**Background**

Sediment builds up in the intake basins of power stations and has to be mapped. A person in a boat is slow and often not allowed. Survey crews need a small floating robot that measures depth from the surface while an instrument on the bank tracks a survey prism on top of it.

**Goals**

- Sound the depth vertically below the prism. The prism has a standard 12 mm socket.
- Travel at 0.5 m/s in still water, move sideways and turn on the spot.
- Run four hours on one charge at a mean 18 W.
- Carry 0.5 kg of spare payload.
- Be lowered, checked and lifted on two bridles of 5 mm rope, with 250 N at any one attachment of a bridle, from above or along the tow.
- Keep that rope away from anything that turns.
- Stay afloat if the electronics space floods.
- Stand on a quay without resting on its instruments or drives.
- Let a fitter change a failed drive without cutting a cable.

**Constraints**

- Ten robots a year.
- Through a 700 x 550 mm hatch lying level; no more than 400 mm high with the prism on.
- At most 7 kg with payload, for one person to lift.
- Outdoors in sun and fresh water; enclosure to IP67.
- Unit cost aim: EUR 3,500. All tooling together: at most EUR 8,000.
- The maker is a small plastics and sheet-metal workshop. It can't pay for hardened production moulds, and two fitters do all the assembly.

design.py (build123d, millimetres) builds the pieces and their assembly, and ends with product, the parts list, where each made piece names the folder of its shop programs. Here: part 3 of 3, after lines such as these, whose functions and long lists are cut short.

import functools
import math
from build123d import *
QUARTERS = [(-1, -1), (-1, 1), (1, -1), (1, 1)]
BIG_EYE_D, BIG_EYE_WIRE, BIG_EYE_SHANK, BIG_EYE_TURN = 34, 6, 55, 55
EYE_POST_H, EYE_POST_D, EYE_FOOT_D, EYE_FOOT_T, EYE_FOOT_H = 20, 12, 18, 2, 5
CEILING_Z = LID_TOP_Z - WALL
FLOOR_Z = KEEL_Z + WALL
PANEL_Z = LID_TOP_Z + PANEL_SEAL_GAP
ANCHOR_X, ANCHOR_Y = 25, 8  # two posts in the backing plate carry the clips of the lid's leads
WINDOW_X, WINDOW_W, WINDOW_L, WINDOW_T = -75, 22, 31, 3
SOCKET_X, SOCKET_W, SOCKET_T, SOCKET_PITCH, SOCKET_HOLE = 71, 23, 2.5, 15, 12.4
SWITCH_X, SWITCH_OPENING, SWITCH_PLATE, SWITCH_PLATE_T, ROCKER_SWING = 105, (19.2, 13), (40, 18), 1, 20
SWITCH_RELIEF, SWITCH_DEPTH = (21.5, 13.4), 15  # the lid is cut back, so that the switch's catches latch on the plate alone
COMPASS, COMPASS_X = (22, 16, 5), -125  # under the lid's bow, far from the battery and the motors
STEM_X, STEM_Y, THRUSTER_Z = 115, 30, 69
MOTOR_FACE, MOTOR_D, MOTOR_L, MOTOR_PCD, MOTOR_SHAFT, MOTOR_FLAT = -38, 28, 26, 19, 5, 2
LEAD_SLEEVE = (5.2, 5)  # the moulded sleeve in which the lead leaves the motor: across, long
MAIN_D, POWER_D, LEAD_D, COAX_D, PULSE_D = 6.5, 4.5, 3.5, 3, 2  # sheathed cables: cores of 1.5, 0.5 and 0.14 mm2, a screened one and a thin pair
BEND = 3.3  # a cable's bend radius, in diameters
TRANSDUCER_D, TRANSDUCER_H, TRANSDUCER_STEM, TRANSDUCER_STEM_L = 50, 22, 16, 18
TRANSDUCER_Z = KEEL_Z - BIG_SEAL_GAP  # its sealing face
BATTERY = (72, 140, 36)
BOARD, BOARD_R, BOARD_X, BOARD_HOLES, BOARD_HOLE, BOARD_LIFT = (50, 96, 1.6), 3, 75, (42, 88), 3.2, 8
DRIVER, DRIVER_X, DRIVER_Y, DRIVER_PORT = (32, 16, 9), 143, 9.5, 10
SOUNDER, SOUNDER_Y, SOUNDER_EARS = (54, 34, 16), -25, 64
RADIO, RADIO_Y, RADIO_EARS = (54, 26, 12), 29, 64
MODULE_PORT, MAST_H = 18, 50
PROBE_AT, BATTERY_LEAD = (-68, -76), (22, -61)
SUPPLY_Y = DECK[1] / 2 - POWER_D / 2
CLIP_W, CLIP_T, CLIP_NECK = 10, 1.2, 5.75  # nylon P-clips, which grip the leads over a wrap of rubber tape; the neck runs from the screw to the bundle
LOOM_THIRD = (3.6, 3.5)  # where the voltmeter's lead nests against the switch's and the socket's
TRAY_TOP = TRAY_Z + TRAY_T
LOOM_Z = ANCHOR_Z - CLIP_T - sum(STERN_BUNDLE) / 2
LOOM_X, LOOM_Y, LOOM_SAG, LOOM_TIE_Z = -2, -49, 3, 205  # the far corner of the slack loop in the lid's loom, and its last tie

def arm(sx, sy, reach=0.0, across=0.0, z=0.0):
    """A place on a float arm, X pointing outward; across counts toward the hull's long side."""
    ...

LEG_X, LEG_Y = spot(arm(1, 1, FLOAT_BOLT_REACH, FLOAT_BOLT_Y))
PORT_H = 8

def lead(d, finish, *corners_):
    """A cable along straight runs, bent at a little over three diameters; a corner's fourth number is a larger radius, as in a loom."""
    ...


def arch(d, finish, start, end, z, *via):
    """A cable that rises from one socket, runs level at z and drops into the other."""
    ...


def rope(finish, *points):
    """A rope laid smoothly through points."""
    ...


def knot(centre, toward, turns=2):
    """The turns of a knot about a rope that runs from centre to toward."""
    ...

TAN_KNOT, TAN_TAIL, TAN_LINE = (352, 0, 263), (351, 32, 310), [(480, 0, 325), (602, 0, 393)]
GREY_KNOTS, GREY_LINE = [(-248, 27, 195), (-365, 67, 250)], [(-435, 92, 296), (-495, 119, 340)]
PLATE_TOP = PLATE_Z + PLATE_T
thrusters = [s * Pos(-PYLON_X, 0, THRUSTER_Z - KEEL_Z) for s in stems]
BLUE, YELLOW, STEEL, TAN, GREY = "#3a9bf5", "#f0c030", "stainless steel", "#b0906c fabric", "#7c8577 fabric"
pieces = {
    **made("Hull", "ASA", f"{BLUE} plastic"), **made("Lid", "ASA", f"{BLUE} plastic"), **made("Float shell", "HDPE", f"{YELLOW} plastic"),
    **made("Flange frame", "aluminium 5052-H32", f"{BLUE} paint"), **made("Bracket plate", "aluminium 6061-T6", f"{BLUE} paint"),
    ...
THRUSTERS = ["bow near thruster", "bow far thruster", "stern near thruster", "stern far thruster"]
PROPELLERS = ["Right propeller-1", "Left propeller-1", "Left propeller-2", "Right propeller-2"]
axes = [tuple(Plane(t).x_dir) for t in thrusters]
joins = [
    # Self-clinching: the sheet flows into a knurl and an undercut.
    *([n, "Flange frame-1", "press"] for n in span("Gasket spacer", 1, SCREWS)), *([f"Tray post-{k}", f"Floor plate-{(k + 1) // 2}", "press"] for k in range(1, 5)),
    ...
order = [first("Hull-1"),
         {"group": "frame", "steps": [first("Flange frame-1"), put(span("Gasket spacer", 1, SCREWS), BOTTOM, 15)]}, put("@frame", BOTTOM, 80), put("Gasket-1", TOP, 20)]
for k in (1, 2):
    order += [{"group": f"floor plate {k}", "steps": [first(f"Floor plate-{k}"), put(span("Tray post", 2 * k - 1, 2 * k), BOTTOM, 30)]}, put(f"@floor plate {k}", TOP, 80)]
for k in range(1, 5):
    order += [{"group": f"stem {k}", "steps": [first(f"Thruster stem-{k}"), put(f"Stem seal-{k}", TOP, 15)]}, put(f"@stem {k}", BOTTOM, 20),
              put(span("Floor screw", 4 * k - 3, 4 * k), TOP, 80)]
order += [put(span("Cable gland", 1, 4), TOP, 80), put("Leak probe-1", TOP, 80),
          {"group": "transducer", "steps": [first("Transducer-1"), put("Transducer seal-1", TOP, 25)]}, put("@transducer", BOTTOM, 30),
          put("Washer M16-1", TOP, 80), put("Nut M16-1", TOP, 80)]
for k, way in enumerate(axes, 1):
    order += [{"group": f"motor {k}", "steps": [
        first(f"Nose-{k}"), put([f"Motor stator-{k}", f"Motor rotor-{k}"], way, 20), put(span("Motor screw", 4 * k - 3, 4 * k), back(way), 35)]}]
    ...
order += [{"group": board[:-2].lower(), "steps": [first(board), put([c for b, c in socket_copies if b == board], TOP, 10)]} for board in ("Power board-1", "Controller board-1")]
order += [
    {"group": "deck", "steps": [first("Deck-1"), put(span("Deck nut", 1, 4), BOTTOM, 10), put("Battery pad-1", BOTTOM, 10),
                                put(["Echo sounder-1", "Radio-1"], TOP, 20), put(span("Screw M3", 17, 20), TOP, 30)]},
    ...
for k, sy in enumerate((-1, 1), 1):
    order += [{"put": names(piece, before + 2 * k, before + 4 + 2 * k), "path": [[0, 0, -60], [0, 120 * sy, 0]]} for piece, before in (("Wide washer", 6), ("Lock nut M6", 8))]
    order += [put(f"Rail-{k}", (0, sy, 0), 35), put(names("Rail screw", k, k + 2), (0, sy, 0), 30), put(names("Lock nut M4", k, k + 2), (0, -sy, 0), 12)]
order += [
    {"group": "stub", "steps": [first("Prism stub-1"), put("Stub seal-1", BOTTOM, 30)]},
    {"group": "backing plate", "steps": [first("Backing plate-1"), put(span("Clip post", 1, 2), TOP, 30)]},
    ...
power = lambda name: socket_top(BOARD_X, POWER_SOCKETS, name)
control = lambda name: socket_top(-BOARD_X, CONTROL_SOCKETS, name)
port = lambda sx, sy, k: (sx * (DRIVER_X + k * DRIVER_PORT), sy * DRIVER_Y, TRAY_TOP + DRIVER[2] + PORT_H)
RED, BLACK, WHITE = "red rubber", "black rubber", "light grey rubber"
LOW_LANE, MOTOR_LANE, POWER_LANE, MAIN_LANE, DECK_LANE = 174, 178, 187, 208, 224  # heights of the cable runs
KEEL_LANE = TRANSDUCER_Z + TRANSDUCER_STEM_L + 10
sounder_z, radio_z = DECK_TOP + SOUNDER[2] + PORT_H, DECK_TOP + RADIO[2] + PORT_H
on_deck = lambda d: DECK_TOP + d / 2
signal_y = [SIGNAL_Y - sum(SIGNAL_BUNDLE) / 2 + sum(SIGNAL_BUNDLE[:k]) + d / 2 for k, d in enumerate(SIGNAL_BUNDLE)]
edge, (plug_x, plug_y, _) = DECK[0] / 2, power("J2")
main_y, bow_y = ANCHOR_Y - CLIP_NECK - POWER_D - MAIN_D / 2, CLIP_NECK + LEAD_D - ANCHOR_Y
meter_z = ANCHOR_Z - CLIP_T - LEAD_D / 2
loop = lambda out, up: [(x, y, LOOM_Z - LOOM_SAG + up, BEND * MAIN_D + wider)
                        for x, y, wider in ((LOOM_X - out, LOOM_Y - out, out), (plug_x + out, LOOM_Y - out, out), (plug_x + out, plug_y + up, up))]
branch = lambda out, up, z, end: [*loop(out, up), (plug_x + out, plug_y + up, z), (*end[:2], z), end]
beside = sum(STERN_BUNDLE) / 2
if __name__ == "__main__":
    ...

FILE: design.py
    cables = [
        arch(MAIN_D, RED, (*BATTERY_LEAD, TRAY_TOP + BATTERY[2]), power("J1"), MAIN_LANE),
        lead(MAIN_D, RED, (SWITCH_X, 0, PANEL_Z + SWITCH_PLATE_T - SWITCH_DEPTH), (SWITCH_X, 0, LOOM_Z), (SOCKET_X, main_y, LOOM_Z), (LOOM_X, main_y, LOOM_Z), *loop(0, 0), power("J2")),
        lead(POWER_D, RED, (SOCKET_X, 0, PANEL_Z - 16), (SOCKET_X, 0, LOOM_Z), (LOOM_X - beside, 0, LOOM_Z, BEND * MAIN_D + beside), *branch(beside, 0, POWER_LANE, power("J7"))),
        lead(LEAD_D, WHITE, (WINDOW_X, bow_y, CEILING_Z - 10), (WINDOW_X, bow_y, meter_z), (CLIP_W / 2 - ANCHOR_X, bow_y, meter_z), (LOOM_X - LOOM_THIRD[0], bow_y, meter_z + 1),
             *branch(*LOOM_THIRD, MOTOR_LANE, power("J8"))),
        arch(LEAD_D, WHITE, power("J9"), control("J1"), on_deck(LEAD_D), (edge - 3, signal_y[2]), (3 - edge, signal_y[2])),
        *(arch(POWER_D, RED, power(name), port(1, sy, -1), POWER_LANE) for name, sy in (("J4", -1), ("J5", 1))),
        *(arch(POWER_D, RED, power(name), port(-1, sy, -1), on_deck(POWER_D), (62, sy * SUPPLY_Y), (-80, sy * SUPPLY_Y)) for name, sy in (("J3", -1), ("J6", 1))),
        *(arch(PULSE_D, WHITE, control(name), port(-1, sy, 0), LOW_LANE, (DRIVER_PORT - DRIVER_X, sy * PULSE_D)) for name, sy in (("J2", -1), ("J3", 1))),
        *(arch(PULSE_D, WHITE, control(name), port(1, sy, 0), on_deck(PULSE_D), (-edge, y), (BOARD_X, y), (STEM_X, sy * PULSE_D)) for name, sy, y in zip(("J4", "J5"), (-1, 1), signal_y)),
        *(arch(POWER_D, BLACK, (sx * STEM_X, sy * STEM_Y, THRUSTER_Z + MOTOR_D / 2 + LEAD_SLEEVE[1]), port(sx, sy, 1), MOTOR_LANE) for sx, sy in QUARTERS),
        arch(LEAD_D, WHITE, control("J6"), (-MODULE_PORT, SOUNDER_Y, sounder_z), DECK_LANE),
        arch(LEAD_D, WHITE, control("J7"), (-MODULE_PORT, RADIO_Y, radio_z), DECK_LANE),
        arch(LEAD_D, WHITE, control("J8"), (COMPASS_X, bow_y, CEILING_Z - COMPASS[2] - PORT_H), meter_z - LEAD_D, (control("J8")[0], 45), (-7, 45), (-7, bow_y)),
        arch(PULSE_D, WHITE, (*PROBE_AT, FLOOR_Z + 4), control("J9"), LOW_LANE),
        lead(COAX_D, BLACK, (0, 0, TRANSDUCER_Z + TRANSDUCER_STEM_L), (0, 0, KEEL_LANE), (0, -80, KEEL_LANE), (0, -80, on_deck(COAX_D)), (0, -54, on_deck(COAX_D)), (0, -54, DECK_LANE),
             (MODULE_PORT, SOUNDER_Y, DECK_LANE), (MODULE_PORT, SOUNDER_Y, sounder_z)),
    ]

    # ---- ropes: a tan bridle through the two eyes, a grey one under the straps and round the lugs
    for sy in (-1, 1):
        eye = Plane(Location((LEG_X, sy * LEG_Y, PLATE_TOP + EYE_POST_H + BIG_EYE_D / 2 + 0.5), (0, 0, -sy * BIG_EYE_TURN)))
        bight = [eye.from_local_coords((x, sy * y, z)) for x, y, z in ((45, 20, 12), (16, 8, 2), (6, 0, 0), (16, -7, 1), (45, 6, 4))]
        knot_side = lambda dz: (TAN_KNOT[0] - 4, sy * 3, TAN_KNOT[2] + dz)
        cables.append(rope(TAN, knot_side(3), (252, sy * 78, 214), *bight, (244, sy * 83, 194), (312, sy * 38, 224), knot_side(-3)))
    cables += [rope(TAN, TAN_KNOT, *TAN_LINE), rope(TAN, *knot(TAN_KNOT, TAN_LINE[0], 3), TAN_TAIL)]
    on_arm = lambda sy, reach, across, z: arm(-1, sy, reach, across, z).position
    under_strap = lambda sy: [on_arm(sy, 205, 56, 160), on_arm(sy, 204, 30, 168), on_arm(sy, 201, 8, 171), on_arm(sy, 186, 0, 172), on_arm(sy, 170, -8, 175)]
    cables += [
        rope(GREY, GREY_KNOTS[0], (-222, -24, 176), on_arm(-1, 180, -58, 160), on_arm(-1, 168, -40, 149), on_arm(-1, 166, 0, 149), on_arm(-1, 168, 44, 149), on_arm(-1, 186, 55, 153),
             *under_strap(-1), (-184, -30, 174), (-198, 0, 176), (-182, 36, 174), *under_strap(1)[::-1][:2], on_arm(1, 201, 8, 171), on_arm(1, 204, 0, 178), (-220, 66, 183), GREY_KNOTS[0]),
        rope(GREY, GREY_KNOTS[0], (-298, 49, 225), GREY_KNOTS[1], *GREY_LINE), rope(GREY, GREY_KNOTS[0], (-310, 38, 215), GREY_KNOTS[1]),
        rope(GREY, *knot(GREY_KNOTS[0], GREY_KNOTS[1], 1)), rope(GREY, *knot(GREY_KNOTS[1], GREY_LINE[0])),
    ]

    rope_eye = Vector(LEG_X, -LEG_Y, PLATE_TOP + EYE_POST_H + BIG_EYE_D / 2)
    tow = {"at": [round(v, 1) for v in rope_eye], "way": [round(v, 3) for v in (Vector(TAN_KNOT) - rope_eye).normalized()]}
    run = lambda turns, *ways: {name: 360 * n for name, n in zip(THRUSTERS, (turns * w for w in ways))}
    product = {
        "name": "Floating survey robot",
        "yearly": 10,
        "pieces": pieces,
        "bodies": {"hull": [], **{name: [f"Motor rotor-{k}", PROPELLERS[k - 1], f"Washer M4-{k}", f"Lock nut M4-{k + 4}"] for k, name in enumerate(THRUSTERS, 1)}, "rocker": ["Switch rocker-1"]},
        "joins": joins,
        "joints": [*({"name": name, "type": "hinge", "on": "hull", "moves": name, "at": list(t.position), "axis": list(way)} for name, t, way in zip(THRUSTERS, thrusters, axes)),
                   {"name": "main switch", "type": "hinge", "on": "hull", "moves": "rocker", "at": [SWITCH_X, 0, PANEL_Z + SWITCH_PLATE_T + 1], "axis": [0, 1, 0],
                    "range": [-ROCKER_SWING, 0], "holds_by": ["Switch rocker-1", "Switch body-1"]}],
        "stops": [{"joint": "main switch", "at": at, "between": ["Switch rocker-1", "Switch body-1"]} for at in (-ROCKER_SWING, 0)],
        # Direct drive: 0.032 N m an ampere, held to 2.5 A by the driver; 2,400 rpm gives about 5 N of thrust through the guards.
        "drives": [{"joint": name, "by": [f"Motor stator-{k}", f"Motor rotor-{k}"], "rated": 0.06, "peak": 0.075, "speed": 14400} for k, name in enumerate(THRUSTERS, 1)],
        "tools": [{"on": "Transducer-1", "at": [0, 0, TRANSDUCER_Z - TRANSDUCER_H], "payload_kg": 0.5}],  # spare load; the hull has no mount for it yet, and its place is still open
        "balances": True,  # it floats, and stands on its legs ashore
        "cables": cables,
        "order": order,
        "show": [{"move": {"main switch": -ROCKER_SWING}, "seconds": 0.4}, {"move": {"main switch": 0}, "seconds": 0.4},
                 {"move": run(3, -1, 1, -1, 1), "seconds": 1.8, "steady": True},
                 {"move": run(3, 0, 2, -2, 0), "seconds": 1.8, "steady": True},
                 {"move": run(3, 1, 3, -1, 1), "seconds": 1.8, "steady": True}],
        "spec": {"grams": 5800,
                 "volts": 12.8, "watts": 18, "run_hours": 4, "ip": 67,
                 "loads": [{"on": "Rope eye-1", "newtons": 250, "way": [0, 0, 1]}, {"on": "Rope strap-1", "newtons": 250, "way": [0, 0, 1]},
                           {"on": "Rope eye-1", "newtons": 250, **tow}]},
    }
